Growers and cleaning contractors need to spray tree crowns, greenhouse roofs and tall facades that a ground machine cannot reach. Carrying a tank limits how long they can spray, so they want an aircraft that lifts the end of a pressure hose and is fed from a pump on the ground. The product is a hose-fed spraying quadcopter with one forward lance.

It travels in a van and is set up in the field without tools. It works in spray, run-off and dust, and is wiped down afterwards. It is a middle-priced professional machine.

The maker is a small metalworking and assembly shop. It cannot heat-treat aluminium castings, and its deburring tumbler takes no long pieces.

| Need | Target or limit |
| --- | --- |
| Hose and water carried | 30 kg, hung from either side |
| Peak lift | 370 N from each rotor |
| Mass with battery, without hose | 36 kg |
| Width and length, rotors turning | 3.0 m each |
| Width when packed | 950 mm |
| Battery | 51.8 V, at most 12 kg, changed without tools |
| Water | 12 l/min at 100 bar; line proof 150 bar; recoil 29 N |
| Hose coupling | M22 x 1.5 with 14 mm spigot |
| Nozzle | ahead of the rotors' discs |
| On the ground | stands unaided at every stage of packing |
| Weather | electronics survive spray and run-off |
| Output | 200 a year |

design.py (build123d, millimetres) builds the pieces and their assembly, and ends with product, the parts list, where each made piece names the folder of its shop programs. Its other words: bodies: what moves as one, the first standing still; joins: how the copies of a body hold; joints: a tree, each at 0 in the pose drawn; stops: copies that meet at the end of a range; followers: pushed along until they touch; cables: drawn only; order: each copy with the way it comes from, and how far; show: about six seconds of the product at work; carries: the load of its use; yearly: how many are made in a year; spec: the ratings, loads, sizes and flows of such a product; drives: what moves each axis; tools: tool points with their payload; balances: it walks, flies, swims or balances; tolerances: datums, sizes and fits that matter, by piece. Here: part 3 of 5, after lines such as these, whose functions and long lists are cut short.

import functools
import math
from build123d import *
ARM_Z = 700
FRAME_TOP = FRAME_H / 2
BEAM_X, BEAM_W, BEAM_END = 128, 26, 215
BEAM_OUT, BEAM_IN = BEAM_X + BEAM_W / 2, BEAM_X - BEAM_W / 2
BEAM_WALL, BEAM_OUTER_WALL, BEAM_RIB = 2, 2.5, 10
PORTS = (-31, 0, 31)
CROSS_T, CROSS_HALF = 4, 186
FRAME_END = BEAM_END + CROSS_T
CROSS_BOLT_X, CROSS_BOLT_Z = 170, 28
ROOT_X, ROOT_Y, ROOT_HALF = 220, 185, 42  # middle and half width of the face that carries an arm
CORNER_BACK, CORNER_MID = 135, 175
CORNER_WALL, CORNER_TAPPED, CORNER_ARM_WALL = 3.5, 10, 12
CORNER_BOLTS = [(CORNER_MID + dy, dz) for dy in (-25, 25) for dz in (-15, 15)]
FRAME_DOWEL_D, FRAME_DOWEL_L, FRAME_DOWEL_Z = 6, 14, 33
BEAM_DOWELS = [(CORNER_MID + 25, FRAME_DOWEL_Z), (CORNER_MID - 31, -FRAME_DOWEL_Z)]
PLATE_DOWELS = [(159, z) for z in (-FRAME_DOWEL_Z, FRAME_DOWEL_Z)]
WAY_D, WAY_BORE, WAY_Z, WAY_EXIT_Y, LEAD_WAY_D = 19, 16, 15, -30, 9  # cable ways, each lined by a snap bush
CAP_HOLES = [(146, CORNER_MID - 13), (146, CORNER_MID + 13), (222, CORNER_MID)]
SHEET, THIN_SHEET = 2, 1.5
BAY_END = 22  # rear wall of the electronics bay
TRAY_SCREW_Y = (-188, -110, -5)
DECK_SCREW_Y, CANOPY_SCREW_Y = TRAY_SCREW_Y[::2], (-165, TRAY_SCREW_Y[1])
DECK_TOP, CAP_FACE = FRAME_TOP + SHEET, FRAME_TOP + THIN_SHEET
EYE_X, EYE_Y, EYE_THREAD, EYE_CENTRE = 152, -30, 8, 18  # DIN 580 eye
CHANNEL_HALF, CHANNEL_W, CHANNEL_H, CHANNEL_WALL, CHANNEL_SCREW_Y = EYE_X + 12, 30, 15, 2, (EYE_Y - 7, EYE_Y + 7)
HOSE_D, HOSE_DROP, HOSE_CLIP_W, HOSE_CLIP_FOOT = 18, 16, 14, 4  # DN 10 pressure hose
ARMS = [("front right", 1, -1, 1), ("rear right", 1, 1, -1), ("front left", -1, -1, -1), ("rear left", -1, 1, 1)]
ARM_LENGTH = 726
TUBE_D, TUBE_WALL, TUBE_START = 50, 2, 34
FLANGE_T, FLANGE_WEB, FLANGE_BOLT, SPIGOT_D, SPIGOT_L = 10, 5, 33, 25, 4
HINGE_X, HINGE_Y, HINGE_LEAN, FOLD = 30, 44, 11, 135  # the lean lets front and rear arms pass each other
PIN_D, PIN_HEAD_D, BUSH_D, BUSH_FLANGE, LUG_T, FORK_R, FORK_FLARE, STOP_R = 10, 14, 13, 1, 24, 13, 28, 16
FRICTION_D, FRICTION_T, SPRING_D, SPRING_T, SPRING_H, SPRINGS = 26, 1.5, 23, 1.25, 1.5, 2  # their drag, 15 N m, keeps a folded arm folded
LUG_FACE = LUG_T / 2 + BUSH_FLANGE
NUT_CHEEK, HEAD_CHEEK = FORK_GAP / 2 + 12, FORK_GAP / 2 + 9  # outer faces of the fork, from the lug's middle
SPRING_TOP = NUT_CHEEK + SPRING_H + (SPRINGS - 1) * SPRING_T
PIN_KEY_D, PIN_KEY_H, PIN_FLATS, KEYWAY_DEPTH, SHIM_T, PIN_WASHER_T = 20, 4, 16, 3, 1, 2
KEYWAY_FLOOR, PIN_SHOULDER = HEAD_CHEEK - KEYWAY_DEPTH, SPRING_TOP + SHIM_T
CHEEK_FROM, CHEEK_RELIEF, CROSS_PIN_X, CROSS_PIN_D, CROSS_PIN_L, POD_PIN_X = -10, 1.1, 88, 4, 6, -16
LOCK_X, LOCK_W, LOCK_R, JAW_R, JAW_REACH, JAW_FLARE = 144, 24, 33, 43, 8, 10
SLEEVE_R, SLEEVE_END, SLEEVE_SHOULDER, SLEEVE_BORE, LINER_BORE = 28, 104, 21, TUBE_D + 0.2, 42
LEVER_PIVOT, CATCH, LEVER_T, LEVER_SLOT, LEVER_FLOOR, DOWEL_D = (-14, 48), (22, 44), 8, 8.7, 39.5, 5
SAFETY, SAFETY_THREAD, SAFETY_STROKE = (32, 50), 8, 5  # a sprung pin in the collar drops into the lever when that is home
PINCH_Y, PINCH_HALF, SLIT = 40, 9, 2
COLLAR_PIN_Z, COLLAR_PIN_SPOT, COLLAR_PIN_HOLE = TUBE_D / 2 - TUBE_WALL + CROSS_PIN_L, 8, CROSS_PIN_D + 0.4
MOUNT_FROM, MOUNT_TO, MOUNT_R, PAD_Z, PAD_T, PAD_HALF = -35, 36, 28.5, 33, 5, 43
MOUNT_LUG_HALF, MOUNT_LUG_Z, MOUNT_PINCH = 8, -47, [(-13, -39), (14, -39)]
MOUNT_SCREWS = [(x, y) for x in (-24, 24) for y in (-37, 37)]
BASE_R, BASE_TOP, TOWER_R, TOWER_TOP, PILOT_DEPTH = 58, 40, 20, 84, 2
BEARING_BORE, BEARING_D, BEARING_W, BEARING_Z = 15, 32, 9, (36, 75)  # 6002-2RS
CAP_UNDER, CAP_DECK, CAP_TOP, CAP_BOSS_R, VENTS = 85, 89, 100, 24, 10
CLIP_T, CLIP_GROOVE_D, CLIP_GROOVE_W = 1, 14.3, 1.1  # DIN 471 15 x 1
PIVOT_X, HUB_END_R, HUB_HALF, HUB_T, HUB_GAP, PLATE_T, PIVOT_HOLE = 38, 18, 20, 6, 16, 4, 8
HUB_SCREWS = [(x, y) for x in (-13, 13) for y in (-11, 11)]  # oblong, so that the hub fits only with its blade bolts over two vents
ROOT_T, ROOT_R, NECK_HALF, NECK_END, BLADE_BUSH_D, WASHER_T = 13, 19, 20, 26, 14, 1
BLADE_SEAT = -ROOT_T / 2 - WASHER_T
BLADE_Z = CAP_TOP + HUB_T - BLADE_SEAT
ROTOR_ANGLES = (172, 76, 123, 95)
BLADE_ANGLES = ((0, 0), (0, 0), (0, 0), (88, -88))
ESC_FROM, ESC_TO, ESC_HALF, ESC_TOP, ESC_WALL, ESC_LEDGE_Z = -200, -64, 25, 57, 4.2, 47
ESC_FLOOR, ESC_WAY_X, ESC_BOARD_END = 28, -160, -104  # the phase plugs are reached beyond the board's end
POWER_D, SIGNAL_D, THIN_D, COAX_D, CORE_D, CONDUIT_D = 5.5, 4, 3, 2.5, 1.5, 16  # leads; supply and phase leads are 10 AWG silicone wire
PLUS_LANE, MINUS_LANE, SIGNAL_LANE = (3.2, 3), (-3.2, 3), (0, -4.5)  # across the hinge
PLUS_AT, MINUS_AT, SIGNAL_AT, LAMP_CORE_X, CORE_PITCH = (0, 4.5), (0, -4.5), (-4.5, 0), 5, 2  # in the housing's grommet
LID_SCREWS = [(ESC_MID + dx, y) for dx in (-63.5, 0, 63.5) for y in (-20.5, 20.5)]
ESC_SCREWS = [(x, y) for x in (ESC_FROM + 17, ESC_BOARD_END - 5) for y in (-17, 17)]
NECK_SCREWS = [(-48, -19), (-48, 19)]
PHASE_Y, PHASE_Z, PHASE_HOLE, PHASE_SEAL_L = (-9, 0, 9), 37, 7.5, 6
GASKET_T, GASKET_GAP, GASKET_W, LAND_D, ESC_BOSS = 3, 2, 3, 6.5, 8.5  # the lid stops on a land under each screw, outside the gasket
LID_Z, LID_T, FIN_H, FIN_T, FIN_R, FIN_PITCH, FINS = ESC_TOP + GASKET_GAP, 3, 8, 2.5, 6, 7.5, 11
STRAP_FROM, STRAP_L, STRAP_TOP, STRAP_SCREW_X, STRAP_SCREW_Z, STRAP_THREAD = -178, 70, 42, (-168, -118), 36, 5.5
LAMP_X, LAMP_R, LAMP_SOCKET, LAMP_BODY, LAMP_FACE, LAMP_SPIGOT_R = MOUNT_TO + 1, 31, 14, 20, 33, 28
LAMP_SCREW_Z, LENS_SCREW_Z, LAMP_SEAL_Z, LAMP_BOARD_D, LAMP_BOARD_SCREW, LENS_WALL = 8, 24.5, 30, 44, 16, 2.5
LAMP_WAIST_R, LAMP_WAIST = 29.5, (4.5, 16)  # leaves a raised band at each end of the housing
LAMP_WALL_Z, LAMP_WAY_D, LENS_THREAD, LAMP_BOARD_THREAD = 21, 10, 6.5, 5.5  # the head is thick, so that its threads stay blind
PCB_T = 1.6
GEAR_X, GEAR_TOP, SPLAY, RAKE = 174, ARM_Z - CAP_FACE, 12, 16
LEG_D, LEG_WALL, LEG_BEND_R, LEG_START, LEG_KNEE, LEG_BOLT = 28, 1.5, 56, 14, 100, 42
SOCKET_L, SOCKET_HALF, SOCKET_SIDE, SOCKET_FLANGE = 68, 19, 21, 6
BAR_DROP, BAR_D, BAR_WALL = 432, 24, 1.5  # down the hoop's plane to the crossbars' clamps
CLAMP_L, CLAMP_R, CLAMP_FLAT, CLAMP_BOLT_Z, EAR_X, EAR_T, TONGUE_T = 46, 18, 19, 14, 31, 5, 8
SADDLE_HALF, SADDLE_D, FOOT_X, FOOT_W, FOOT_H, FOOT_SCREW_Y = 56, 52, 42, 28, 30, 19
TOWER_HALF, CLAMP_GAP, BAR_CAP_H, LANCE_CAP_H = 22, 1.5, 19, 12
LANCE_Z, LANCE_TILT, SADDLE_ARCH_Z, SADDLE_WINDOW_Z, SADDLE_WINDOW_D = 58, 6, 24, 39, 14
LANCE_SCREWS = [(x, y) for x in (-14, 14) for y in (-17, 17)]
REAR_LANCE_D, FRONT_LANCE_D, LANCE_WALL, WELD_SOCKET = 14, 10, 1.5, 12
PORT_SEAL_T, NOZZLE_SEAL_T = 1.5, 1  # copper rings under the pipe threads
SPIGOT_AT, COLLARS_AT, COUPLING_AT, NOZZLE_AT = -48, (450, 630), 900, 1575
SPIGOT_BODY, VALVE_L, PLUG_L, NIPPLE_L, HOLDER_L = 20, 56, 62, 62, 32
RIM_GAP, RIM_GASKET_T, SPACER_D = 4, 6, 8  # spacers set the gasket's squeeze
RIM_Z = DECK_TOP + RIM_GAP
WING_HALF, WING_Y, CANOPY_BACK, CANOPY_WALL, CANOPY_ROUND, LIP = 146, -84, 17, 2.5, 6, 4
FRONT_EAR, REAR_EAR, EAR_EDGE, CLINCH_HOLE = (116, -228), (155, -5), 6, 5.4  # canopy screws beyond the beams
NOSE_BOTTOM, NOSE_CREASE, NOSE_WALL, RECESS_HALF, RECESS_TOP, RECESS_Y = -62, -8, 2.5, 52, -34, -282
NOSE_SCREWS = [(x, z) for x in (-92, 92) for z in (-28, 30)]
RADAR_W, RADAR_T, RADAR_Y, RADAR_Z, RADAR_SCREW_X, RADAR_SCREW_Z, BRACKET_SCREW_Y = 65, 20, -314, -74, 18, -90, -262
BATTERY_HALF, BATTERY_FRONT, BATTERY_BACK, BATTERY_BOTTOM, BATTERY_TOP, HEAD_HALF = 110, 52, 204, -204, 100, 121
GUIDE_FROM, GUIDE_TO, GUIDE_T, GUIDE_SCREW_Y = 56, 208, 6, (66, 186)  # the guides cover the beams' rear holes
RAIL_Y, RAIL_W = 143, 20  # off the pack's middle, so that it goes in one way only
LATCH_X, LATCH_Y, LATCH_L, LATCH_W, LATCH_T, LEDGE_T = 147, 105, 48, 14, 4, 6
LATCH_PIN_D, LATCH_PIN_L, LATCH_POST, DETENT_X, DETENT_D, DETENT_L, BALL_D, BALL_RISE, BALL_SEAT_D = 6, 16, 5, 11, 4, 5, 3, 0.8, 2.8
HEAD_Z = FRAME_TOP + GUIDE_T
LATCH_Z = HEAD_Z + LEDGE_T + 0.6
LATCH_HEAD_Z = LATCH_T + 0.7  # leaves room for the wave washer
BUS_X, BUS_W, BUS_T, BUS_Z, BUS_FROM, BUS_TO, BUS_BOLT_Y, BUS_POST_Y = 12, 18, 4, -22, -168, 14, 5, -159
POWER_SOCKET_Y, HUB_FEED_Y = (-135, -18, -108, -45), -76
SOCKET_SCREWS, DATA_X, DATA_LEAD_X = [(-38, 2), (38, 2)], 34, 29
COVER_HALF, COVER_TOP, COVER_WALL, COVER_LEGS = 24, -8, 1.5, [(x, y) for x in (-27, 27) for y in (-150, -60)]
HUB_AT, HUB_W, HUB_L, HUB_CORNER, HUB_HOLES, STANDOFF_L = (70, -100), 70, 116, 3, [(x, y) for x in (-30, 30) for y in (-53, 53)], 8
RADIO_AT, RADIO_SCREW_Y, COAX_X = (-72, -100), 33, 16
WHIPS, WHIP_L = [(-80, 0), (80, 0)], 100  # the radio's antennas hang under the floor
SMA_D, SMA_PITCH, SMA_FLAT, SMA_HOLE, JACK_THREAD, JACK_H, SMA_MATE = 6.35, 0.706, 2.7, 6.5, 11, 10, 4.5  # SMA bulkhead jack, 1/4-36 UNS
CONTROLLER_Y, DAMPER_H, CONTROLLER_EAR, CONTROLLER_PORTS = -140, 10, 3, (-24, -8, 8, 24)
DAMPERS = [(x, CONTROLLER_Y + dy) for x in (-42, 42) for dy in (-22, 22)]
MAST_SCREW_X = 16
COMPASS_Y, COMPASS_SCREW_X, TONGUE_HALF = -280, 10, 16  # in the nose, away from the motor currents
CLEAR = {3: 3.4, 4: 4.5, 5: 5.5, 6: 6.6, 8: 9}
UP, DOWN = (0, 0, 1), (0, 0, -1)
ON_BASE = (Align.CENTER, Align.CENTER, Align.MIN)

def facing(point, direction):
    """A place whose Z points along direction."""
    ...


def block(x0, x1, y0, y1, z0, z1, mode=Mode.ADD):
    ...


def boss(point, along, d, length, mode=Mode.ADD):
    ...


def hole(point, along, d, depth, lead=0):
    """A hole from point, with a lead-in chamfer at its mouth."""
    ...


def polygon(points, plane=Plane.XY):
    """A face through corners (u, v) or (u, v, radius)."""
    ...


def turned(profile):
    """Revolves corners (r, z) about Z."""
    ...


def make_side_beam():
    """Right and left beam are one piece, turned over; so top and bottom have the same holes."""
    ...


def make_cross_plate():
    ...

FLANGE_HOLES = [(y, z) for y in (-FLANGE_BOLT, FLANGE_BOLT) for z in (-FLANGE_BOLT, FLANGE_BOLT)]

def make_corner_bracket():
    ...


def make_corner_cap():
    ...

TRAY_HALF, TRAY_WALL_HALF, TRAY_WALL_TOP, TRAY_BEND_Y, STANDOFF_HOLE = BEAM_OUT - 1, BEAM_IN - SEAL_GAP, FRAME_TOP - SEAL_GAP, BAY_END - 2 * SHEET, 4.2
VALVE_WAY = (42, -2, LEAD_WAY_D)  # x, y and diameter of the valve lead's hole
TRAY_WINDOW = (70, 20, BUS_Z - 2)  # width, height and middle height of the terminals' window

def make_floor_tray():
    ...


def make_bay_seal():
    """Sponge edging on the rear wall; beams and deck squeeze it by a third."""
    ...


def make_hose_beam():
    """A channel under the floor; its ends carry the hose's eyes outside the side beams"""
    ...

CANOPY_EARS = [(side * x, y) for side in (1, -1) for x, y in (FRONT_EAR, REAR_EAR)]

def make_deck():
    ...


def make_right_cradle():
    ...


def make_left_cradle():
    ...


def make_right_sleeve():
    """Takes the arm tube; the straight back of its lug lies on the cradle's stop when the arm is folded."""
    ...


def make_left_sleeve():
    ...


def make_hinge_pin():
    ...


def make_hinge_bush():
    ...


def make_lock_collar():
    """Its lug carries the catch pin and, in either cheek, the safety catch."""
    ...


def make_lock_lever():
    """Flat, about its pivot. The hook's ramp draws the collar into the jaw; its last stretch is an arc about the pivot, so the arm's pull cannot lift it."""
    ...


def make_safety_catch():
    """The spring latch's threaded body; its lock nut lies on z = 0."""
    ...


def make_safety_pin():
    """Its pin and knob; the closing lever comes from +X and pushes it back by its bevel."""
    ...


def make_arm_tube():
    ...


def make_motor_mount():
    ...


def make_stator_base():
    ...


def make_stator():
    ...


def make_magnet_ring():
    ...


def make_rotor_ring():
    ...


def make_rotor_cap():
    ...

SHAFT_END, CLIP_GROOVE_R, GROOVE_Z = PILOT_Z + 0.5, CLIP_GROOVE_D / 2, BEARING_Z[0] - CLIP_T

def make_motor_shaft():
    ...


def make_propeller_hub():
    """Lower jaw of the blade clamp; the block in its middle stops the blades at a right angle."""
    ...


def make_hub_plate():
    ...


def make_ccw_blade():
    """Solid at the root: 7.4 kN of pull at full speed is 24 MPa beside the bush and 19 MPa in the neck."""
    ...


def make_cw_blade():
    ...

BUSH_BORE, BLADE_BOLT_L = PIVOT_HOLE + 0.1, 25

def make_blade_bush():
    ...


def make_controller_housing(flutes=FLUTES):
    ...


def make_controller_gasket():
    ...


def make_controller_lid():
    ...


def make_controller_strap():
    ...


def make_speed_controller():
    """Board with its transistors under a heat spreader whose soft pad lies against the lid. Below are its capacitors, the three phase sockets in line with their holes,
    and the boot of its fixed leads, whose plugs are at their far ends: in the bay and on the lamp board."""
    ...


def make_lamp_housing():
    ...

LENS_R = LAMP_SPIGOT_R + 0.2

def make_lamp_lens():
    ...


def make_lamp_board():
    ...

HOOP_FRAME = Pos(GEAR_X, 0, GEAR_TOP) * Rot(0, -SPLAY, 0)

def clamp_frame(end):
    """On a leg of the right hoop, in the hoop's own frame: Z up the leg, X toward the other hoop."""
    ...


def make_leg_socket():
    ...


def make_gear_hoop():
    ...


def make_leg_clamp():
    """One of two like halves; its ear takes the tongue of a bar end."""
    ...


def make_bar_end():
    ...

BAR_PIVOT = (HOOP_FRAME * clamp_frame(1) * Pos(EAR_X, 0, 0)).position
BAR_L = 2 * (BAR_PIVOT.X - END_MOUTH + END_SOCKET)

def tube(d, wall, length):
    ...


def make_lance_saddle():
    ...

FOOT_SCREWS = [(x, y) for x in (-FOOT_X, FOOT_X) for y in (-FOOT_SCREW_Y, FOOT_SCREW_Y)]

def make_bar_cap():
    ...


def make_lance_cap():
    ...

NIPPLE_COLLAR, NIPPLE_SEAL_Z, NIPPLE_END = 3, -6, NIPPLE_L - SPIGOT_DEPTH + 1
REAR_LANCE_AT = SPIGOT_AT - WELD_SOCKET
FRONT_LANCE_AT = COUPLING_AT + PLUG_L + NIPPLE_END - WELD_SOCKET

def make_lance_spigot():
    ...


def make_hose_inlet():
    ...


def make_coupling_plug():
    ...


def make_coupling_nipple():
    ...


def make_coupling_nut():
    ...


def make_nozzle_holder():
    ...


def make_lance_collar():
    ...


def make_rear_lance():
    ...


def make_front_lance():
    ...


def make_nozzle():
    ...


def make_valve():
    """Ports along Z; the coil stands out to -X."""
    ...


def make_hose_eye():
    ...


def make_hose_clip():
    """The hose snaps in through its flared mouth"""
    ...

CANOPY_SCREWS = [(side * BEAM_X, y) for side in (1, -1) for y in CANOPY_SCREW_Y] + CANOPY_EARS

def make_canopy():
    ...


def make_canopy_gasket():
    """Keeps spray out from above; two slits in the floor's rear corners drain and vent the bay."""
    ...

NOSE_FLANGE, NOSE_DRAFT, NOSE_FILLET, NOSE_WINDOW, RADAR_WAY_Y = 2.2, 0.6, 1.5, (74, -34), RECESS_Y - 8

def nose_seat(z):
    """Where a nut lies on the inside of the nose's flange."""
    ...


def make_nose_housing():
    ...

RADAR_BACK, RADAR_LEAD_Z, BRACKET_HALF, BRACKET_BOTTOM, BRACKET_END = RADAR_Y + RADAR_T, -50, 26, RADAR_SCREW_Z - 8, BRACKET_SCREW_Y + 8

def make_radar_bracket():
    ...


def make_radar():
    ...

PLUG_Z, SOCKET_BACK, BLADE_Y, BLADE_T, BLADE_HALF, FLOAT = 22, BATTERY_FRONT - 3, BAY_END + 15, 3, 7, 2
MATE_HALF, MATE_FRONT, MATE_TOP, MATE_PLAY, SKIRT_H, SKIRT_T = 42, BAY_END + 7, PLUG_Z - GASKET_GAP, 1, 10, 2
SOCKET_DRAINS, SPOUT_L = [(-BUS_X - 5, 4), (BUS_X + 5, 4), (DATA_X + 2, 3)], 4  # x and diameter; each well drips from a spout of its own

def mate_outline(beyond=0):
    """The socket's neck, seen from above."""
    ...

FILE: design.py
@functools.cache
def make_right_guide():
    inside, post = BATTERY_HALF + 0.8, LATCH_W / 2 + 0.05
    with BuildPart() as part:
        extrude(polygon([(BEAM_OUT - 1, FRAME_TOP), (BEAM_OUT - 1, HEAD_Z), (inside + 2, HEAD_Z), (inside, HEAD_Z - 4), (inside, -30), (BEAM_IN, -30), (BEAM_IN, FRAME_TOP)],
                        Plane.XZ.offset(-GUIDE_FROM)), GUIDE_TO - GUIDE_FROM, dir=(0, 1, 0))
        extrude(polygon([(RAIL_Y - RAIL_W / 2, -30), (RAIL_Y + RAIL_W / 2, -30), (RAIL_Y + RAIL_W / 2, HEAD_Z - 10), (RAIL_Y + 5, HEAD_Z - 4), (RAIL_Y - 5, HEAD_Z - 4),
                         (RAIL_Y - RAIL_W / 2, HEAD_Z - 10)], Plane.YZ.offset(inside)), 5.5, dir=(-1, 0, 0))
        block(inside, BEAM_IN, GUIDE_FROM + 14, RAIL_Y - RAIL_W / 2 - 6, -20, FRAME_TOP - 12, Mode.SUBTRACT)
        block(BEAM_X, LATCH_X, LATCH_Y - 10, LATCH_Y + 10, FRAME_TOP, HEAD_Z)
        boss((LATCH_X, LATCH_Y, FRAME_TOP), UP, 20, LATCH_Z - FRAME_TOP)
        with Locations((LATCH_X, LATCH_Y)):
            block(0, DETENT_X + 5, -5, post + LATCH_POST, FRAME_TOP, LATCH_Z)
            block(post, DETENT_X + 5, post, post + LATCH_POST, LATCH_Z, LATCH_Z + LATCH_T)  # stops the latch shut and open
            hole((DETENT_X, 0, LATCH_Z), DOWN, DETENT_D + 0.2, DETENT_L)  # bond line
            hole((0, 0, FRAME_TOP), UP, LATCH_PIN_D + 0.2, 20)
            hole((0, 0, FRAME_TOP), UP, 11, LATCH_Z + LATCH_HEAD_Z - LATCH_PIN_L - FRAME_TOP)
        for y in GUIDE_SCREW_Y:
            hole((BEAM_X, y, FRAME_TOP), UP, CLEAR[4], GUIDE_T)
    return part.part


def make_left_guide():
    with BuildPart() as part:
        add(mirror(make_right_guide(), Plane.YZ, mode=Mode.PRIVATE))
    return part.part


def make_battery_latch():
    with BuildPart() as part:
        with BuildSketch():
            SlotOverall(LATCH_L, LATCH_W)
            Circle(LATCH_PIN_D / 2 + 0.15, mode=Mode.SUBTRACT)
            with GridLocations(2 * DETENT_X, 0, 2, 1):
                Circle(BALL_SEAT_D / 2, mode=Mode.SUBTRACT)
        extrude(amount=LATCH_T)
    return part.part


def make_latch_detent():
    with BuildPart() as part:
        boss((0, 0, 0), DOWN, DETENT_D, DETENT_L)
        hole((0, 0, 0), DOWN, BALL_D + 0.05, DETENT_L - 0.5)
    return part.part


def make_detent_ball():
    with BuildPart() as part:
        with Locations((0, 0, BALL_RISE - BALL_D / 2)):
            Sphere(BALL_D / 2)
    return part.part


FORK_FRONT, FORK_BACK, FORK_TOP, SHROUD_Y = BLADE_Y - 3, BLADE_Y + BLADE_T + 3, PLUG_Z - 3, BUS_TO + 2


def contact_outline():
    slot, root, strap = PLUG_Z - 17, PLUG_Z - 21, BUS_Z - 7
    return polygon([(BUS_BOLT_Y - 9, BUS_Z), (BUS_BOLT_Y - 9, BUS_Z - 10), (BUS_TO, BUS_Z - 10), (BUS_TO, strap), (BLADE_Y + BLADE_T, strap), (BLADE_Y + BLADE_T, root),
                    (FORK_BACK, root), (FORK_BACK, FORK_TOP), (BLADE_Y + BLADE_T + FLOAT, FORK_TOP), (BLADE_Y + BLADE_T, FORK_TOP - 5), (BLADE_Y + BLADE_T, slot), (BLADE_Y, slot),
                    (BLADE_Y, FORK_TOP - 5), (BLADE_Y - FLOAT, FORK_TOP), (FORK_FRONT, FORK_TOP), (FORK_FRONT, root), (BLADE_Y, root), (BLADE_Y, strap + BLADE_T),
                    (BUS_TO, strap + BLADE_T), (BUS_TO, BUS_Z)], Plane.YZ)


def make_socket_contact():
    """A fork with a flared mouth, afloat on a strap of copper foils, takes one of the battery's blades; its tail lies under a bus bar."""
    with BuildPart() as part:
        extrude(contact_outline(), BUS_W / 2, both=True)
        hole((0, BUS_BOLT_Y, BUS_Z), DOWN, 6, 10)
    return part.part


WELL_FRONT, WELL_BACK = FORK_FRONT - FLOAT, FORK_BACK + FLOAT
WELLS = [(-BUS_X, BUS_W + 1, BUS_Z - 4), (BUS_X, BUS_W + 1, BUS_Z - 4), (DATA_X, 4 + 2 * FLOAT, PLUG_Z - 9)]  # x, width and floor: minus, plus and the sprung data contacts


def make_battery_socket():
    """Insulating body of the blind-mate socket; its shroud lines the window in the tray's wall."""
    width, height, middle = TRAY_WINDOW
    bottom, shoulder = middle - height / 2 - 3, PLUG_Z - SKIRT_H - 2
    with BuildPart() as part:
        block(-46, 46, BAY_END, SOCKET_BACK, bottom, shoulder)
        extrude(Plane.XY.offset(shoulder) * mate_outline(), MATE_TOP - shoulder, dir=UP)
        with BuildSketch(Plane.XZ.offset(-BAY_END)):
            with Locations((0, middle)):
                RectangleRounded(width - 0.6, height - 0.6, 3)
        extrude(amount=BAY_END - SHROUD_Y)
        for x in (-BUS_X, BUS_X):
            extrude(Pos(x, 0) * contact_outline(), BUS_W / 2, both=True, mode=Mode.SUBTRACT)
        for (x, across, floor), (drain_x, d) in zip(WELLS, SOCKET_DRAINS):
            block(x - across / 2, x + across / 2, WELL_FRONT, WELL_BACK, floor, MATE_TOP, Mode.SUBTRACT)
            boss((drain_x, WELL_BACK - 2.5, bottom), DOWN, d + 3, SPOUT_L)
            hole((drain_x, WELL_BACK - 2.5, floor), DOWN, d, floor - bottom + SPOUT_L)
        for x, z in SOCKET_SCREWS:
            hole((x, BAY_END, z), (0, 1, 0), 4, 10)
    return part.part


def make_socket_gasket():
    """Seals each well from the weather and from its neighbours"""
    with BuildPart() as part:
        with BuildSketch():
            add(mate_outline())
            for x, across, _ in WELLS:
                with Locations((x, (WELL_FRONT + WELL_BACK) / 2)):
                    RectangleRounded(across, WELL_BACK - WELL_FRONT, 1, mode=Mode.SUBTRACT)
        extrude(amount=GASKET_T)
    return part.part


SOCKET_PIN_D = 6.2


def make_bus_bar():
    with BuildPart() as part:
        with BuildSketch():
            with Locations((0, (BUS_FROM + BUS_TO) / 2)):
                RectangleRounded(BUS_W, BUS_TO - BUS_FROM, 3)
            for y, d in [(BUS_BOLT_Y, CLEAR[6]), (BUS_POST_Y, CLEAR[5]), (HUB_FEED_Y, SOCKET_PIN_D), *[(y, SOCKET_PIN_D) for y in POWER_SOCKET_Y]]:
                with Locations((0, y)):
                    Circle(d / 2, mode=Mode.SUBTRACT)
        extrude(amount=BUS_T)
    return part.part


def make_bus_post():
    with BuildPart() as part:
        with BuildSketch():
            RegularPolygon(8, 6, major_radius=False)
        extrude(amount=BUS_Z + FRAME_TOP)
        hole((0, 0, 0), UP, 5, 8)
        hole((0, 0, BUS_Z + FRAME_TOP), DOWN, 5, 8)
    return part.part

def make_bus_cover():
    """Roofs the bus bars and their screws, and stands between them"""
    front, back, inner = BUS_FROM - 3, SHROUD_Y - 0.5, COVER_HALF - COVER_WALL
    with BuildPart() as part:
        block(-COVER_HALF, COVER_HALF, front, back, BUS_Z - 4, COVER_TOP)
        block(-inner, inner, front + COVER_WALL, back, BUS_Z - 4, COVER_TOP - COVER_WALL, Mode.SUBTRACT)
        block(-1, 1, front, back, BUS_Z - 10, COVER_TOP)
        for x, y in COVER_LEGS:
            boss((x, y, COVER_TOP), DOWN, 7, COVER_TOP + FRAME_TOP)
            hole((x, y, -FRAME_TOP), UP, 2.2, 10)
        for x in (-BUS_X, BUS_X):
            for y in (*POWER_SOCKET_Y, HUB_FEED_Y):
                hole((x, y, COVER_TOP), DOWN, POWER_PLUG_D + 1, COVER_WALL)
    return part.part


POWER_PLUG_D, POWER_PLUG_H, FUSE_H = 10, 22, 38


def make_power_connector(height=POWER_PLUG_H):
    """Single pole, with its plug in; the plug passes the cable bushes, so an arm comes off with its leads. Plus and minus are of opposite gender."""
    with BuildPart() as part:
        boss((0, 0, 0), UP, POWER_PLUG_D, height)
        boss((0, 0, 0), DOWN, SOCKET_PIN_D - 0.2, BUS_T + 1)
    return part.part


def make_hub_board():
    with BuildPart() as part:
        with BuildSketch():
            RectangleRounded(HUB_W, HUB_L, HUB_CORNER)
            with Locations(*HUB_HOLES):
                Circle(1.6, mode=Mode.SUBTRACT)
        extrude(amount=PCB_T)
    return part.part


def make_flight_controller():
    with BuildPart() as part:
        with BuildSketch():
            RectangleRounded(96, 56, 5)
            with Locations(*[(x, y - CONTROLLER_Y) for x, y in DAMPERS]):
                Circle(CLEAR[3] / 2, mode=Mode.SUBTRACT)
        extrude(amount=CONTROLLER_EAR)
        block(-35, 35, -27, 27, CONTROLLER_EAR, 19)
        with Locations((0, 0, 19)):
            with GridLocations(8, 0, 9, 1):
                Box(2, 50, 4, align=ON_BASE)
        for x in CONTROLLER_PORTS:
            block(x - 7, x + 7, 27, 33, 6, 14)
        block(-7, 7, -27, -33, 6, 14)
    return part.part


def make_damper():
    with BuildPart() as part:
        boss((0, 0, 0), UP, 10, DAMPER_H)
        hole((0, 0, 0), UP, 3, 4.5)
        hole((0, 0, DAMPER_H), DOWN, 3, 4.5)
    return part.part


def make_antenna():
    with BuildPart() as part:
        turned([(0, 0), (22, 0), (22, 6), (6, 9), (6, 48), (28, 52), (28, 66, 5), (0, 68)])
        for x in (-MAST_SCREW_X, MAST_SCREW_X):
            hole((x, 0, 0), UP, 3, 5)
    return part.part


def make_compass():
    with BuildPart() as part:
        with BuildSketch():
            RectangleRounded(2 * TONGUE_HALF, 20, 3)
        extrude(amount=10)
        for x in (-COMPASS_SCREW_X, COMPASS_SCREW_X):
            hole((x, 0, 0), UP, 3, 6)
    return part.part


def make_antenna_jack():
    """Goes through the floor from inside, so that its lead and that lead's plug stay in the bay"""
    with BuildPart() as part:
        with BuildSketch():
            RegularPolygon(5.5, 6, major_radius=False)
        extrude(amount=2)
        boss((0, 0, 0), UP, 4.5, JACK_H)
        boss((0, 0, 0), DOWN, SMA_D, JACK_THREAD)
        block(-SMA_D, SMA_D, SMA_FLAT, SMA_D, -JACK_THREAD, 0, Mode.SUBTRACT)
    return part.part


def make_radio_antenna():
    with BuildPart() as part:
        turned([(0, 0), (6, 0), (6, -8), (5, -10), (5, -30), (3.5, -WHIP_L, 3), (0, -WHIP_L)])
        hole((0, 0, 0), DOWN, SMA_D, SMA_MATE + 1.5)
    return part.part


def make_radio():
    with BuildPart() as part:
        with BuildSketch():
            RectangleRounded(46, 76, 4)
        extrude(amount=16)
        block(-8, 8, 38, 43, 4, 12)
        for x in (-COAX_X, COAX_X):
            boss((x, 38, 8), (0, 1, 0), 8, 10)
        for y in (-RADIO_SCREW_Y, RADIO_SCREW_Y):
            hole((0, y, 0), UP, 3, 6)
    return part.part


# ================================================================ standard parts
HEX_KEY = {3: 2.5, 4: 3, 5: 4, 6: 5}


def key_socket(top, across, depth):
    with BuildSketch(Plane.XY.offset(top)) as hexagon:
        RegularPolygon(across / 2, 6, major_radius=False)
    extrude(hexagon.sketch, depth, dir=DOWN, mode=Mode.SUBTRACT)


@functools.cache
def cap_screw(d, length):
    r = {3: 2.75, 4: 3.5, 5: 4.25, 6: 5}[d]
    with BuildPart() as part:
        turned([(0, -length), (d / 2 - 0.5, -length), (d / 2, -length + 0.5), (d / 2, 0), (r, 0), (r, 0.9 * d), (r - 0.1 * d, d), (0, d)])
        key_socket(d, HEX_KEY[d], d / 2)
    return part.part


@functools.cache
def button_screw(d, length):
    r, h = {3: 2.85, 4: 3.8, 5: 4.75, 6: 5.25}[d], 0.55 * d
    with BuildPart() as part:
        turned([(0, -length), (d / 2 - 0.4, -length), (d / 2, -length + 0.4), (d / 2, 0), (r, 0), (r, 0.15 * h), (0.8 * r, 0.6 * h), (0.45 * r, h), (0, h)])
        key_socket(h, 0.6 * d, h / 2)
    return part.part


def shoulder_screw(shoulder, length, d):
    """ISO 7379; the shoulder is a running fit in a reamed hole."""
    head_r, head_h, thread_l = {6: (5, 4.5, 9.5), 8: (6.5, 5.5, 11)}[shoulder]
    r, end = shoulder / 2 - 0.02, -length - thread_l
    with BuildPart() as part:
        turned([(0, end), (d / 2 - 0.5, end), (d / 2, end + 0.5), (d / 2, -length), (r, -length), (r, 0), (head_r, 0), (head_r, head_h - 0.5), (head_r - 0.5, head_h), (0, head_h)])
        key_socket(head_h, shoulder / 2, head_h / 2)
    return part.part


def tapping_screw(d, length):
    with BuildPart() as part:
        turned([(0, -length), (0.3, -length), (d / 2, 0.8 * d - length), (d / 2, 0), (0.95 * d, 0), (0.95 * d, 0.48 * d), (0.62 * d, 0.83 * d), (0, 0.83 * d)])
    return part.part


def plain_nut(d, across, height):
    with BuildPart() as part:
        with BuildSketch():
            RegularPolygon(across / 2, 6, major_radius=False)
            Circle(d / 2, mode=Mode.SUBTRACT)
        extrude(amount=height)
    return part.part


def clinch_nut():
    with BuildPart() as part:
        turned([(2, -0.9), (CLINCH_HOLE / 2, -0.9), (CLINCH_HOLE / 2, 0), (3.95, 0), (3.95, 2), (2, 2)])
    return part.part


@functools.cache
def lock_nut(d):
    across, hexagon, height = {4: (7, 3.2, 5), 5: (8, 4.7, 6.2), 6: (10, 5.2, 7), 8: (13, 6.8, 9.2)}[d]
    with BuildPart() as part:
        with BuildSketch():
            RegularPolygon(across / 2, 6, major_radius=False)
        extrude(amount=hexagon)
        turned([(0, hexagon), (0.47 * across, hexagon), (0.4 * across, height), (0, height)])
        hole((0, 0, 0), UP, d, height)
    return part.part


def ring(bore, outside, height):
    return tube(outside, (outside - bore) / 2, height)


def dowel(d, length):
    with BuildPart() as part:
        turned([(0, 0), (0.4 * d, 0), (d / 2, 0.1 * d), (d / 2, length - 0.1 * d), (0.4 * d, length), (0, length)])
    return part.part


def headed_pin(d, length):
    with BuildPart() as part:
        turned([(0, -length), (d / 2 - 0.6, -length), (d / 2, 0.6 - length), (d / 2, 0), (0.85 * d, 0), (0.85 * d, 0.2 * d), (0.5 * d, 0.55 * d, d / 2), (0, 0.6 * d)])
    return part.part


def grub_screw(d, length):
    with BuildPart() as part:
        boss((0, 0, 0), DOWN, d, length)
        key_socket(0, d / 2, d / 2)
    return part.part


def snap_bush(d, bore, length):
    """Its collar lies on z = 0."""
    with BuildPart() as part:
        turned([(bore / 2, 0), (bore / 2 + 0.5, 1), (d / 2 + 1.5, 1), (d / 2 + 1.5, 0), (d / 2, 0), (d / 2, 0.5 - length), (d / 2 - 0.5, -length), (bore / 2, -length)])
    return part.part


def grommet(d, length, leads):
    """Grips leads (x, y, diameter) and seals round them. Each is laid in through a slit, which the grommet's seat squeezes shut."""
    with BuildPart() as part:
        turned([(0, 1), (d / 2 + 1.5, 1), (d / 2 + 1.5, 0), (d / 2, 0), (d / 2, -length), (0, -length)])
        for x, y, lead_d in leads:
            hole((x, y, 1), DOWN, lead_d, length + 1)
            with Locations(Pos(x, y) * Rot(0, 0, math.degrees(math.atan2(y, x)))):
                block(0, d, -0.05, 0.05, -length, 1, Mode.SUBTRACT)
    return part.part


def disc_spring():
    """As fitted; it is 1.9 high when free."""
    with BuildPart() as part:
        turned([(PIN_D / 2 + 0.1, SPRING_H - SPRING_T), (SPRING_D / 2, 0), (SPRING_D / 2, SPRING_T), (PIN_D / 2 + 0.1, SPRING_H)])
    return part.part


def o_ring(bore, cord):
    with BuildPart() as part:
        Torus((bore + cord) / 2, cord / 2)
    return part.part


def circlip():
    """Pliers spread it by its two eyes, and it goes on over the shaft's end."""
    with BuildPart() as part:
        with BuildSketch():
            with Locations((-0.4, 0)):
                Circle(CLIP_GROOVE_R + 1.8)
            with Locations((CLIP_GROOVE_R + 1, -2.6), (CLIP_GROOVE_R + 1, 2.6)):
                Circle(1.6)
                Circle(0.6, mode=Mode.SUBTRACT)
            Circle(CLIP_GROOVE_R, mode=Mode.SUBTRACT)
            Rectangle(12, 2.4, align=(Align.MIN, Align.CENTER), mode=Mode.SUBTRACT)
        extrude(amount=CLIP_T)
    return part.part


# ================================================================ places
BODY = Pos(0, 0, ARM_Z)
ARM = [Pos(sx * ROOT_X, sy * ROOT_Y, ARM_Z) * Rot(0, 0, math.degrees(math.atan2(sy, sx))) for _, sx, sy, _ in ARMS]
ROOT = [arm * Rot(180 * (sy > 0), 0, 0) for arm, (_, _, sy, _) in zip(ARM, ARMS)]  # rear cradles and sleeves are the front ones turned over
HINGE = [arm * Pos(HINGE_X, side * HINGE_Y) * Rot(0, sy * HINGE_LEAN, 0) for arm, (_, _, sy, side) in zip(ARM, ARMS)]
FORK = [hinge * Rot(180 * (sy > 0), 0, 0) for hinge, (_, _, sy, _) in zip(HINGE, ARMS)]  # Z points to the cheek that has the nut
LOCK = [arm * Pos(LOCK_X, 0) * Rot(0, 0, 180 * (side < 0)) for arm, (*_, side) in zip(ARM, ARMS)]
SAFETY_CATCH = [lock * Location(Plane((-side * LOCK_W / 2, *SAFETY), x_dir=UP, z_dir=(-side, 0, 0))) for lock, (*_, side) in zip(LOCK, ARMS)]
LEVER = [lock * Location(Plane((0, *LEVER_PIVOT), x_dir=(0, 1, 0), z_dir=(1, 0, 0))) for lock in LOCK]
POD = [arm * Pos(ARM_LENGTH, 0) for arm in ARM]
LAMP = [arm * Pos(ARM_LENGTH + LAMP_X, 0) * Rot(0, 90, 0) for arm in ARM]
ROTOR = [pod * Rot(0, 0, angle) for pod, angle in zip(POD, ROTOR_ANGLES)]
PIVOTS = [[rotor * Rot(0, 0, turn) * Pos(PIVOT_X, 0, BLADE_Z) for turn in (0, 180)] for rotor in ROTOR]
BLADES = [[pivot * Rot(0, 0, angle) for pivot, angle in zip(pair, angles)] for pair, angles in zip(PIVOTS, BLADE_ANGLES)]
PIVOT = [pivot for pair in PIVOTS for pivot in pair]
CORNER = [BODY * Rot(180 * (sy < 0), 180 * (sx < 0), 0) for _, sx, sy, _ in ARMS]
CROSS = [BODY * Pos(0, -BEAM_END) * Rot(90, 0, 0), BODY * Rot(0, 0, 180) * Pos(0, -BEAM_END) * Rot(90, 0, 0)]
GEAR = [Rot(0, 0, 0), Rot(0, 0, 180)]
HOOP = [Pos(side * GEAR_X, 0, GEAR_TOP) * Rot(0, -side * SPLAY, 0) for side in (1, -1)]
LEGS = [(gear, end) for gear in GEAR for end in (-1, 1)]
CLAMP = [gear * HOOP_FRAME * clamp_frame(end) for gear, end in LEGS]
BAR_ENDS = [gear * Location(Plane((BAR_PIVOT.X, end * BAR_PIVOT.Y, BAR_PIVOT.Z), x_dir=Plane(HOOP_FRAME * clamp_frame(end)).y_dir.cross(Vector(-1, 0, 0)), z_dir=(-1, 0, 0)))
            for gear, end in LEGS]
SADDLE = Pos(0, BAR_PIVOT.Y, BAR_PIVOT.Z) * Rot(-LANCE_TILT, 0, 0)
LANCE = SADDLE * Pos(0, 0, LANCE_Z) * Rot(90, 0, 0)
VALVE_AT = SPIGOT_AT - SPIGOT_BODY - PORT_SEAL_T - VALVE_L
HUB = BODY * Pos(*HUB_AT, -FRAME_TOP - SHEET + STANDOFF_L)
LATCH = [BODY * Pos(side * LATCH_X, LATCH_Y, LATCH_Z) for side in (1, -1)]
DETENT = [place * Pos(side * DETENT_X, 0) for place, side in zip(LATCH, (1, -1))]
PLATE_Z = CAP_TOP + HUB_T + HUB_GAP
OVER = Rot(180, 0, 0)
HOSE_BEAM = BODY * Pos(0, EYE_Y, -DECK_TOP) * OVER
EYES = [HOSE_BEAM * Pos(side * EYE_X, 0, CHANNEL_WALL) for side in (1, -1)]
HOSE_CLIPS = [BODY * Pos(side * BEAM_X, y, -FRAME_TOP) * OVER for side in (1, -1) for y in GUIDE_SCREW_Y]
JACKS = [BODY * Pos(x, y, -FRAME_TOP) for x, y in WHIPS]
WASHER_H = 1.6  # ISO 7089, M6

if __name__ == "__main__":
    side_beam, cross_plate, corner_bracket, corner_cap = make_side_beam(), make_cross_plate(), make_corner_bracket(), make_corner_cap()
    right_cradle, left_cradle, right_sleeve, left_sleeve = make_right_cradle(), make_left_cradle(), make_right_sleeve(), make_left_sleeve()
    hinge_pin, hinge_bush, lock_collar, lock_lever, arm_tube = make_hinge_pin(), make_hinge_bush(), make_lock_collar(), make_lock_lever(), make_arm_tube()
    motor_mount, stator_base, stator, magnet_ring = make_motor_mount(), make_stator_base(), make_stator(), make_magnet_ring()
    rotor_ring, rotor_cap, motor_shaft, propeller_hub, hub_plate = make_rotor_ring(), make_rotor_cap(), make_motor_shaft(), make_propeller_hub(), make_hub_plate()
    ccw_blade, cw_blade, blade_bush = make_ccw_blade(), make_cw_blade(), make_blade_bush()
    housing, gasket, lid, strap, speed_controller = make_controller_housing(), make_controller_gasket(), make_controller_lid(), make_controller_strap(), make_speed_controller()
    lamp_housing, lamp_lens, lamp_board = make_lamp_housing(), make_lamp_lens(), make_lamp_board()
    leg_socket, gear_hoop, leg_clamp, bar_end, crossbar = make_leg_socket(), make_gear_hoop(), make_leg_clamp(), make_bar_end(), tube(BAR_D, BAR_WALL, BAR_L)
    bar_cap, lance_collar, battery_latch = make_bar_cap(), make_lance_collar(), make_battery_latch()
    bus_bar, bus_post, connector, damper = make_bus_bar(), make_bus_post(), make_power_connector(), make_damper()
    outer_ring, inner_ring = ring(20.4, BEARING_D, BEARING_W), ring(BEARING_BORE, 20.4, BEARING_W)
    wave_washer, latch_spring, preload_washer = ring(5.3, 10, 0.5), ring(6.4, 12, 0.5), ring(15.2, 20, 1)
    latch_washer, nut_washer, pin_washer, hinge_shim = ring(5.3, 10, 1), ring(6.4, 12, WASHER_H), ring(8.1, 15, PIN_WASHER_T), ring(PIN_D + 0.1, 16, SHIM_T)
    blade_washer, blade_spring = ring(BLADE_BUSH_D + 0.2, 30, WASHER_T), ring(BLADE_BUSH_D + 0.5, 26, HUB_GAP + 2 * BLADE_SEAT)
    hinge_spring, friction_washer = disc_spring(), ring(PIN_D + 0.2, FRICTION_D, FRICTION_T)
    safety_catch, safety_pin, latch_detent, detent_ball = make_safety_catch(), make_safety_pin(), make_latch_detent(), make_detent_ball()
    port_seal, spacer, terminal_washer = ring(14, 18, PORT_SEAL_T), ring(4.3, SPACER_D, RIM_GAP), ring(6.4, 14, 1.5)
    housing_grommet = grommet(WAY_D, 5, [(*PLUS_AT, POWER_D), (*MINUS_AT, POWER_D), (*SIGNAL_AT, SIGNAL_D), *[(LAMP_CORE_X, side * CORE_PITCH / 2, CORE_D) for side in (1, -1)]])
    lamp_grommet = grommet(LAMP_WAY_D, 4, [(side * CORE_PITCH / 2, 0, CORE_D) for side in (1, -1)])
    root_grommet = grommet(WAY_D, SPIGOT_L + 1, [(y, -z, d) for (y, z), d in ((PLUS_LANE, POWER_D), (MINUS_LANE, POWER_D), (SIGNAL_LANE, SIGNAL_D))])
    lock_pin, cross_pin, shaft_clip, lens_seal = dowel(DOWEL_D, LOCK_W), headed_pin(CROSS_PIN_D, CROSS_PIN_L), circlip(), o_ring(53, 1.5)
    blade_bolt, latch_screw, cover_screw = shoulder_screw(PIVOT_HOLE, BLADE_BOLT_L, 6), shoulder_screw(LATCH_PIN_D, LATCH_PIN_L, 5), tapping_screw(2.9, 9.5)
    radio_antenna, antenna_jack, antenna_nut, canopy_nut = make_radio_antenna(), make_antenna_jack(), plain_nut(SMA_D, 8, 2), clinch_nut()
    set_screw, standoff, frame_dowel = grub_screw(4, 8), ring(3, STANDOFF_HOLE, STANDOFF_L), dowel(FRAME_DOWEL_D, FRAME_DOWEL_L)
    hose_eye, hose_clip = make_hose_eye(), make_hose_clip()
    cable_bush, beam_bush = snap_bush(WAY_D, WAY_BORE, CORNER_TAPPED + BEAM_OUTER_WALL), snap_bush(WAY_D, WAY_BORE, BEAM_WALL + 1)
    sleeve_liner, lead_bush = snap_bush(TUBE_D - 2 * TUBE_WALL, LINER_BORE, 8), snap_bush(LEAD_WAY_D, THIN_D, SHEET + 1)
    phase_seal, socket_contact = ring(POWER_D, PHASE_HOLE, PHASE_SEAL_L), make_socket_contact()
    conduit_holder = snap_bush(WAY_D - 0.2, CONDUIT_D, 4)  # bonded in with sealant
    assembly = Compound(children=[
        *[BODY * Rot(0, turn, 0) * Pos(BEAM_X, 0) * side_beam for turn in (0, 180)],  # Side beam
        *[place * corner_bracket for place in CORNER],  # Corner bracket
        *[place * facing((BEAM_OUT + CORNER_TAPPED, y, z), (-1, 0, 0)) * frame_dowel for place in CORNER for y, z in BEAM_DOWELS],  # Beam dowel
        *[place * facing((BEAM_OUT - BEAM_OUTER_WALL, y, z), (-1, 0, 0)) * cap_screw(6, 12) for place in CORNER for y, z in CORNER_BOLTS],  # Corner screw
        *[place * facing((BEAM_OUT + CORNER_TAPPED, CORNER_MID, z), (1, 0, 0)) * cable_bush for place in CORNER for z in (-WAY_Z, WAY_Z)],  # Corner cable bush
        *[BODY * facing((side * BEAM_IN, y, z), (-side, 0, 0)) * beam_bush for side in (1, -1) for y in (-CORNER_MID, WAY_EXIT_Y) for z in (-WAY_Z, WAY_Z)],  # Beam cable bush
        *[place * cross_plate for place in CROSS],  # Cross plate
        *[place * facing((x, FRAME_END, z), (0, -1, 0)) * frame_dowel for place in CORNER for x, z in PLATE_DOWELS],  # Plate dowel
        *[place * Pos(side * BEAM_X, z, CROSS_T) * button_screw(6, 20) for place in CROSS for side in (1, -1) for z in PORTS],  # Beam screw
        *[place * Pos(side * CROSS_BOLT_X, z, CROSS_T) * button_screw(6, 14) for place in CROSS for side in (1, -1) for z in (-CROSS_BOLT_Z, CROSS_BOLT_Z)],  # Cross plate screw
        *[Pos(0, 0, level * (FRAME_TOP + THIN_SHEET / 2)) * place * corner_cap for level in (1, -1) for place in CORNER],  # Corner cap
        *[Pos(sx * x, sy * y, ARM_Z + CAP_FACE) * button_screw(5, 12) for _, sx, sy, _ in ARMS for x, y in CAP_HOLES],  # Corner cap screw
        BODY * make_floor_tray(),  # Floor tray-1
        *[BODY * facing((side * BEAM_X, y, -DECK_TOP), DOWN) * button_screw(4, 10) for side in (1, -1) for y in TRAY_SCREW_Y],  # Tray screw
        BODY * Pos(*VALVE_WAY[:2], -FRAME_TOP) * lead_bush,  # Tray cable bush-1
        BODY * make_bay_seal(),  # Bay seal-1
        HOSE_BEAM * make_hose_beam(),  # Hose beam-1
        *[BODY * facing((side * BEAM_X, y, -DECK_TOP - CHANNEL_WALL), DOWN) * button_screw(4, 12) for side in (1, -1) for y in CHANNEL_SCREW_Y],  # Hose beam screw
        *[place * hose_eye for place in EYES],  # Hose eye
        *[place * OVER * Pos(0, 0, CHANNEL_WALL) * lock_nut(EYE_THREAD) for place in EYES],  # Eye nut
        *[place * hose_clip for place in HOSE_CLIPS],  # Hose clip
        *[place * Pos(0, 0, HOSE_CLIP_FOOT) * button_screw(4, 12) for place in HOSE_CLIPS],  # Hose clip screw
        BODY * Pos(0, 0, FRAME_TOP) * make_deck(),  # Deck-1
        *[BODY * Pos(x, y, FRAME_TOP) * OVER * canopy_nut for x, y in CANOPY_EARS],  # Canopy nut
        *[BODY * Pos(side * BEAM_X, y, DECK_TOP) * button_screw(4, 10) for side in (1, -1) for y in DECK_SCREW_Y],  # Deck screw

        *[place * right_cradle for place in ROOT[:2]],  # Right cradle
        *[place * left_cradle for place in ROOT[2:]],  # Left cradle
        *[arm * facing((FLANGE_T, y, z), (1, 0, 0)) * cap_screw(6, 22) for arm in ARM for y, z in FLANGE_HOLES],  # Cradle screw
        *[arm * facing((FLANGE_WEB, 0, 0), (1, 0, 0)) * conduit_holder for arm in ARM],  # Cradle cable bush
        *[arm * Location(Plane((-SPIGOT_L, 0, 0), x_dir=(0, 1, 0), z_dir=(-1, 0, 0))) * root_grommet for arm in ARM],  # Root grommet
        *[place * right_sleeve for place in ROOT[:2]],  # Right sleeve
        *[place * left_sleeve for place in ROOT[2:]],  # Left sleeve
        *[hinge * flip * Pos(0, 0, LUG_T / 2) * hinge_bush for hinge in HINGE for flip in (Pos(), OVER)],  # Hinge bush
        *[fork * Pos(0, 0, LUG_FACE) * friction_washer for fork in FORK],  # Friction washer
        *[fork * OVER * Pos(0, 0, LUG_FACE) * hinge_pin for fork in FORK],  # Hinge pin
        *[fork * Pos(0, 0, NUT_CHEEK + k * SPRING_T) * hinge_spring for fork in FORK for k in range(SPRINGS)],  # Hinge spring
        *[fork * Pos(0, 0, SPRING_TOP) * hinge_shim for fork in FORK],  # Hinge shim
        *[fork * Pos(0, 0, PIN_SHOULDER) * pin_washer for fork in FORK],  # Hinge washer
        *[fork * Pos(0, 0, PIN_SHOULDER + PIN_WASHER_T) * lock_nut(8) for fork in FORK],  # Hinge nut
        *[arm * Pos(TUBE_START, 0) * arm_tube for arm in ARM],  # Arm tube
        *[arm * facing((CROSS_PIN_X, 0, side * SLEEVE_R), (0, 0, side)) * cross_pin for arm in ARM for side in (1, -1)],  # Cross pin
        *[arm * facing((HINGE_X, 0, 0), (-1, 0, 0)) * sleeve_liner for arm in ARM],  # Sleeve liner
        *[lock * lock_collar for lock in LOCK],  # Lock collar
        *[lock * Pos(0, 0, COLLAR_PIN_Z) * cross_pin for lock in LOCK],  # Collar pin
        *[lock * facing((0, PINCH_Y, -PINCH_HALF), DOWN) * cap_screw(4, 16) for lock in LOCK],  # Collar screw
        *[lock * facing((-LOCK_W / 2, *CATCH), (1, 0, 0)) * lock_pin for lock in LOCK],  # Catch pin
        *[place * safety_catch for place in SAFETY_CATCH],  # Safety catch
        *[place * safety_pin for place in SAFETY_CATCH],  # Safety pin
        *[lever * Pos(0, 0, (LEVER_T - LEVER_SLOT) / 2) * lock_lever for lever in LEVER],  # Lock lever
        *[lever * Pos(0, 0, LEVER_SLOT / 2 - 0.6) * wave_washer for lever in LEVER],  # Lever spring
        *[lever * Pos(0, 0, -LOCK_W / 2) * lock_pin for lever in LEVER],  # Lever pin

        *[pod * motor_mount for pod in POD],  # Motor mount
        *[pod * facing((x, -MOUNT_LUG_HALF, z), (0, -1, 0)) * cap_screw(5, 16) for pod in POD for x, z in MOUNT_PINCH],  # Mount pinch screw
        *[pod * facing((POD_PIN_X, side * MOUNT_R, 0), (0, side, 0)) * cross_pin for pod in POD for side in (1, -1)],  # Pod pin
        *[pod * stator_base for pod in POD],  # Stator base
        *[pod * facing((x, y, PAD_Z - PAD_T), DOWN) * cap_screw(5, 12) for pod in POD for x, y in MOUNT_SCREWS],  # Motor screw
        *[pod * stator for pod in POD],  # Stator
        *[pod * Pos(0, 0, z) * outer_ring for pod in POD for z in BEARING_Z],  # Bearing outer ring
        *[pod * Pos(0, 0, z) * inner_ring for pod in POD for z in BEARING_Z],  # Bearing inner ring
        *[rotor * Pos(0, 0, TOWER_TOP) * preload_washer for rotor in ROTOR],  # Preload washer
        *[rotor * motor_shaft for rotor in ROTOR],  # Motor shaft
        *[rotor * Pos(0, 0, GROOVE_Z) * shaft_clip for rotor in ROTOR],  # Shaft clip
        *[rotor * rotor_cap for rotor in ROTOR],  # Rotor cap
        *[rotor * rotor_ring for rotor in ROTOR],  # Rotor ring
        *[rotor * magnet_ring for rotor in ROTOR],  # Magnet ring
        *[rotor * Pos(0, 0, CAP_TOP) * propeller_hub for rotor in ROTOR],  # Propeller hub
        *[rotor * Pos(0, 0, PLATE_Z) * hub_plate for rotor in ROTOR],  # Hub plate
        *[rotor * Pos(x, y, PLATE_Z + PLATE_T) * button_screw(4, 35) for rotor in ROTOR for x, y in HUB_SCREWS],  # Hub screw
        *[place * cw_blade for place in BLADES[0] + BLADES[3]],  # CW blade
        *[place * ccw_blade for place in BLADES[1] + BLADES[2]],  # CCW blade
        *[pivot * Pos(0, 0, BLADE_SEAT) * blade_bush for pivot in PIVOT],  # Blade bush
        *[pivot * Pos(0, 0, z) * blade_washer for pivot in PIVOT for z in (BLADE_SEAT, ROOT_T / 2)],  # Blade washer
        *[pivot * Pos(0, 0, -BLADE_SEAT) * blade_spring for pivot in PIVOT],  # Blade spring
        *[pivot * Pos(0, 0, BLADE_SEAT + HUB_GAP + PLATE_T) * blade_bolt for pivot in PIVOT],  # Blade bolt
        *[pivot * OVER * Pos(0, 0, HUB_T - BLADE_SEAT) * nut_washer for pivot in PIVOT],  # Blade nut washer
        *[pivot * OVER * Pos(0, 0, HUB_T - BLADE_SEAT + WASHER_H) * lock_nut(6) for pivot in PIVOT],  # Blade nut
        *[pod * housing for pod in POD],  # Controller housing
        *[pod * facing((x, y, TUBE_D / 2), DOWN) * button_screw(4, 14) for pod in POD for x, y in NECK_SCREWS],  # Housing screw
        *[pod * Pos(ESC_WAY_X, 0, ESC_FLOOR) * housing_grommet for pod in POD],  # Housing grommet
        *[pod * facing((ESC_TO, y, PHASE_Z), (-1, 0, 0)) * phase_seal for pod in POD for y in PHASE_Y],  # Phase lead grommet
        *[pod * speed_controller for pod in POD],  # Speed controller
        *[pod * Pos(x, y, ESC_LEDGE_Z + PCB_T) * button_screw(3, 8) for pod in POD for x, y in ESC_SCREWS],  # Controller screw
        *[pod * Pos(0, 0, LID_Z - (GASKET_T + GASKET_GAP) / 2) * gasket for pod in POD],  # Controller gasket
        *[pod * Pos(0, 0, LID_Z) * lid for pod in POD],  # Controller lid
        *[pod * Pos(x, y, LID_Z + LID_T) * cap_screw(3, 10) for pod in POD for x, y in LID_SCREWS],  # Lid screw
        *[pod * strap for pod in POD],  # Controller strap

        *[pod * facing((x, side * (ESC_HALF + THIN_SHEET), STRAP_SCREW_Z), (0, side, 0)) * button_screw(3, 6) for pod in POD for side in (1, -1) for x in STRAP_SCREW_X],  # Strap screw
        *[lamp * lamp_housing for lamp in LAMP],  # Lamp housing
        *[lamp * Pos(0, 0, LAMP_WALL_Z) * OVER * lamp_grommet for lamp in LAMP],  # Lamp grommet
        *[lamp * facing((0, side * LAMP_WAIST_R, LAMP_SCREW_Z), (0, side, 0)) * button_screw(3, 8) for lamp in LAMP for side in (1, -1)],  # Lamp screw
        *[lamp * Pos(0, 0, LAMP_FACE) * lamp_board for lamp in LAMP],  # Lamp board
        *[lamp * Pos(side * LAMP_BOARD_SCREW, 0, LAMP_FACE + PCB_T) * button_screw(3, 6) for lamp in LAMP for side in (1, -1)],  # Lamp board screw
        *[lamp * Pos(0, 0, LAMP_SEAL_Z) * lens_seal for lamp in LAMP],  # Lens seal
        *[lamp * lamp_lens for lamp in LAMP],  # Lamp lens
        *[lamp * facing((0, side * (LENS_R + LENS_WALL - 0.05), LENS_SCREW_Z), (0, side, 0)) * button_screw(3, 8) for lamp in LAMP for side in (1, -1)],  # Lens screw

        *[gear * Pos(GEAR_X, end * CORNER_MID, GEAR_TOP) * leg_socket for gear, end in LEGS],  # Leg socket
        *[facing((sx * x, sy * y, GEAR_TOP - SOCKET_FLANGE), DOWN) * cap_screw(5, 18) for _, sx, sy, _ in ARMS for x, y in CAP_HOLES],  # Leg socket screw
        *[hoop * gear_hoop for hoop in HOOP],  # Gear hoop
        *[gear * HOOP_FRAME * facing((0, end * (CORNER_MID + SOCKET_HALF), -LEG_BOLT), (0, end, 0)) * button_screw(5, 45) for gear, end in LEGS],  # Leg bolt
        *[gear * HOOP_FRAME * facing((0, end * (CORNER_MID - SOCKET_HALF), -LEG_BOLT), (0, -end, 0)) * lock_nut(5) for gear, end in LEGS],  # Leg nut
        *[clamp * flip * leg_clamp for clamp in CLAMP for flip in (Pos(), OVER)],  # Leg clamp
        *[clamp * facing((0, -end * CLAMP_FLAT, z), (0, -end, 0)) * button_screw(4, 45) for clamp, (_, end) in zip(CLAMP, LEGS) for z in (-CLAMP_BOLT_Z, CLAMP_BOLT_Z)],  # Clamp bolt
        *[clamp * facing((0, end * CLAMP_FLAT, z), (0, end, 0)) * lock_nut(4) for clamp, (_, end) in zip(CLAMP, LEGS) for z in (-CLAMP_BOLT_Z, CLAMP_BOLT_Z)],  # Clamp nut
        *[place * bar_end for place in BAR_ENDS],  # Bar end
        *[clamp * facing((EAR_X, -end * (TONGUE_T / 2 + EAR_T), 0), (0, -end, 0)) * button_screw(5, 25) for clamp, (_, end) in zip(CLAMP, LEGS)],  # Bar bolt
        *[clamp * facing((EAR_X, end * (TONGUE_T / 2 + EAR_T), 0), (0, end, 0)) * lock_nut(5) for clamp, (_, end) in zip(CLAMP, LEGS)],  # Bar nut
        *[facing((-BAR_L / 2, end * BAR_PIVOT.Y, BAR_PIVOT.Z), (1, 0, 0)) * crossbar for end in (-1, 1)],  # Crossbar

        SADDLE * make_lance_saddle(),  # Lance saddle-1
        *[SADDLE * Pos(side * FOOT_X, 0) * bar_cap for side in (-1, 1)],  # Bar cap
        *[SADDLE * Pos(x, y, FOOT_H) * cap_screw(5, 40) for x, y in FOOT_SCREWS],  # Saddle screw
        SADDLE * Pos(0, 0, LANCE_Z) * make_lance_cap(),  # Lance cap-1
        *[SADDLE * Pos(x, y, LANCE_Z + LANCE_CAP_H) * cap_screw(5, 20) for x, y in LANCE_SCREWS],  # Lance cap screw
        LANCE * Pos(0, 0, VALVE_AT - PORT_SEAL_T) * make_hose_inlet(),  # Hose inlet-1
        *[LANCE * Pos(0, 0, z) * port_seal for z in (VALVE_AT - PORT_SEAL_T, VALVE_AT + VALVE_L)],  # Port seal
        LANCE * Pos(0, 0, VALVE_AT) * make_valve(),  # Water valve-1
        LANCE * Pos(0, 0, SPIGOT_AT - SPIGOT_BODY) * make_lance_spigot(),  # Lance spigot-1
        LANCE * Pos(0, 0, REAR_LANCE_AT) * make_rear_lance(),  # Rear lance-1
        *[LANCE * Pos(0, 0, z) * lance_collar for z in COLLARS_AT],  # Lance collar
        *[LANCE * facing((0, -REAR_LANCE_D / 2 - 8, z), (0, -1, 0)) * set_screw for z in COLLARS_AT],  # Lance collar screw
        LANCE * Pos(0, 0, COUPLING_AT) * make_coupling_plug(),  # Coupling plug-1
        LANCE * Pos(0, 0, COUPLING_AT + PLUG_L) * make_coupling_nipple(),  # Coupling nipple-1
        LANCE * Pos(0, 0, COUPLING_AT + PLUG_L + NIPPLE_SEAL_Z) * o_ring(10.5, 2),  # Coupling seal-1
        LANCE * Pos(0, 0, COUPLING_AT + PLUG_L) * make_coupling_nut(),  # Coupling nut-1
        LANCE * Pos(0, 0, FRONT_LANCE_AT) * make_front_lance(),  # Front lance-1
        LANCE * Pos(0, 0, NOZZLE_AT) * make_nozzle_holder(),  # Nozzle holder-1
        LANCE * Pos(0, 0, NOZZLE_AT + HOLDER_L) * ring(10, 14, NOZZLE_SEAL_T),  # Nozzle seal-1
        LANCE * Pos(0, 0, NOZZLE_AT + HOLDER_L + NOZZLE_SEAL_T) * make_nozzle(),  # Nozzle-1

        BODY * make_nose_housing(),  # Nose housing-1
        BODY * Pos(0, RADAR_WAY_Y, RECESS_TOP + NOSE_WALL) * lead_bush,  # Nose cable bush-1
        *[BODY * facing((x, -BEAM_END, z), (0, 1, 0)) * button_screw(4, 14) for x, z in NOSE_SCREWS],  # Nose screw
        *[BODY * facing((x, nose_seat(z), z), (0, -1, 0)) * lock_nut(4) for x, z in NOSE_SCREWS],  # Nose nut
        *[BODY * Pos(side * RADAR_SCREW_X, BRACKET_SCREW_Y, NOSE_BOTTOM + NOSE_WALL) * lock_nut(4) for side in (1, -1)],  # Bracket nut
        BODY * make_radar_bracket(),  # Radar bracket-1
        *[BODY * facing((side * RADAR_SCREW_X, BRACKET_SCREW_Y, NOSE_BOTTOM - SHEET), DOWN) * button_screw(4, 12) for side in (1, -1)],  # Bracket screw
        BODY * make_radar(),  # Radar-1
        *[BODY * facing((side * RADAR_SCREW_X, RADAR_BACK + SHEET, RADAR_SCREW_Z), (0, 1, 0)) * button_screw(4, 8) for side in (1, -1)],  # Radar screw
        BODY * Pos(0, 0, RIM_Z - (RIM_GAP + RIM_GASKET_T) / 2) * make_canopy_gasket(),  # Canopy gasket-1
        *[BODY * Pos(x, y, DECK_TOP) * spacer for x, y in CANOPY_SCREWS],  # Canopy spacer
        BODY * Pos(0, 0, RIM_Z) * make_canopy(),  # Canopy-1
        *[BODY * Pos(x, y, RIM_Z + CANOPY_WALL) * button_screw(4, 14) for x, y in CANOPY_SCREWS],  # Canopy screw

        BODY * make_right_guide(),  # Right battery guide-1
        BODY * make_left_guide(),  # Left battery guide-1
        *[BODY * Pos(side * BEAM_X, y, HEAD_Z) * button_screw(4, 14) for side in (1, -1) for y in GUIDE_SCREW_Y],  # Guide screw
        *[place * battery_latch for place in LATCH],  # Battery latch
        *[place * Pos(0, 0, LATCH_T + 0.1) * latch_spring for place in LATCH],  # Latch spring
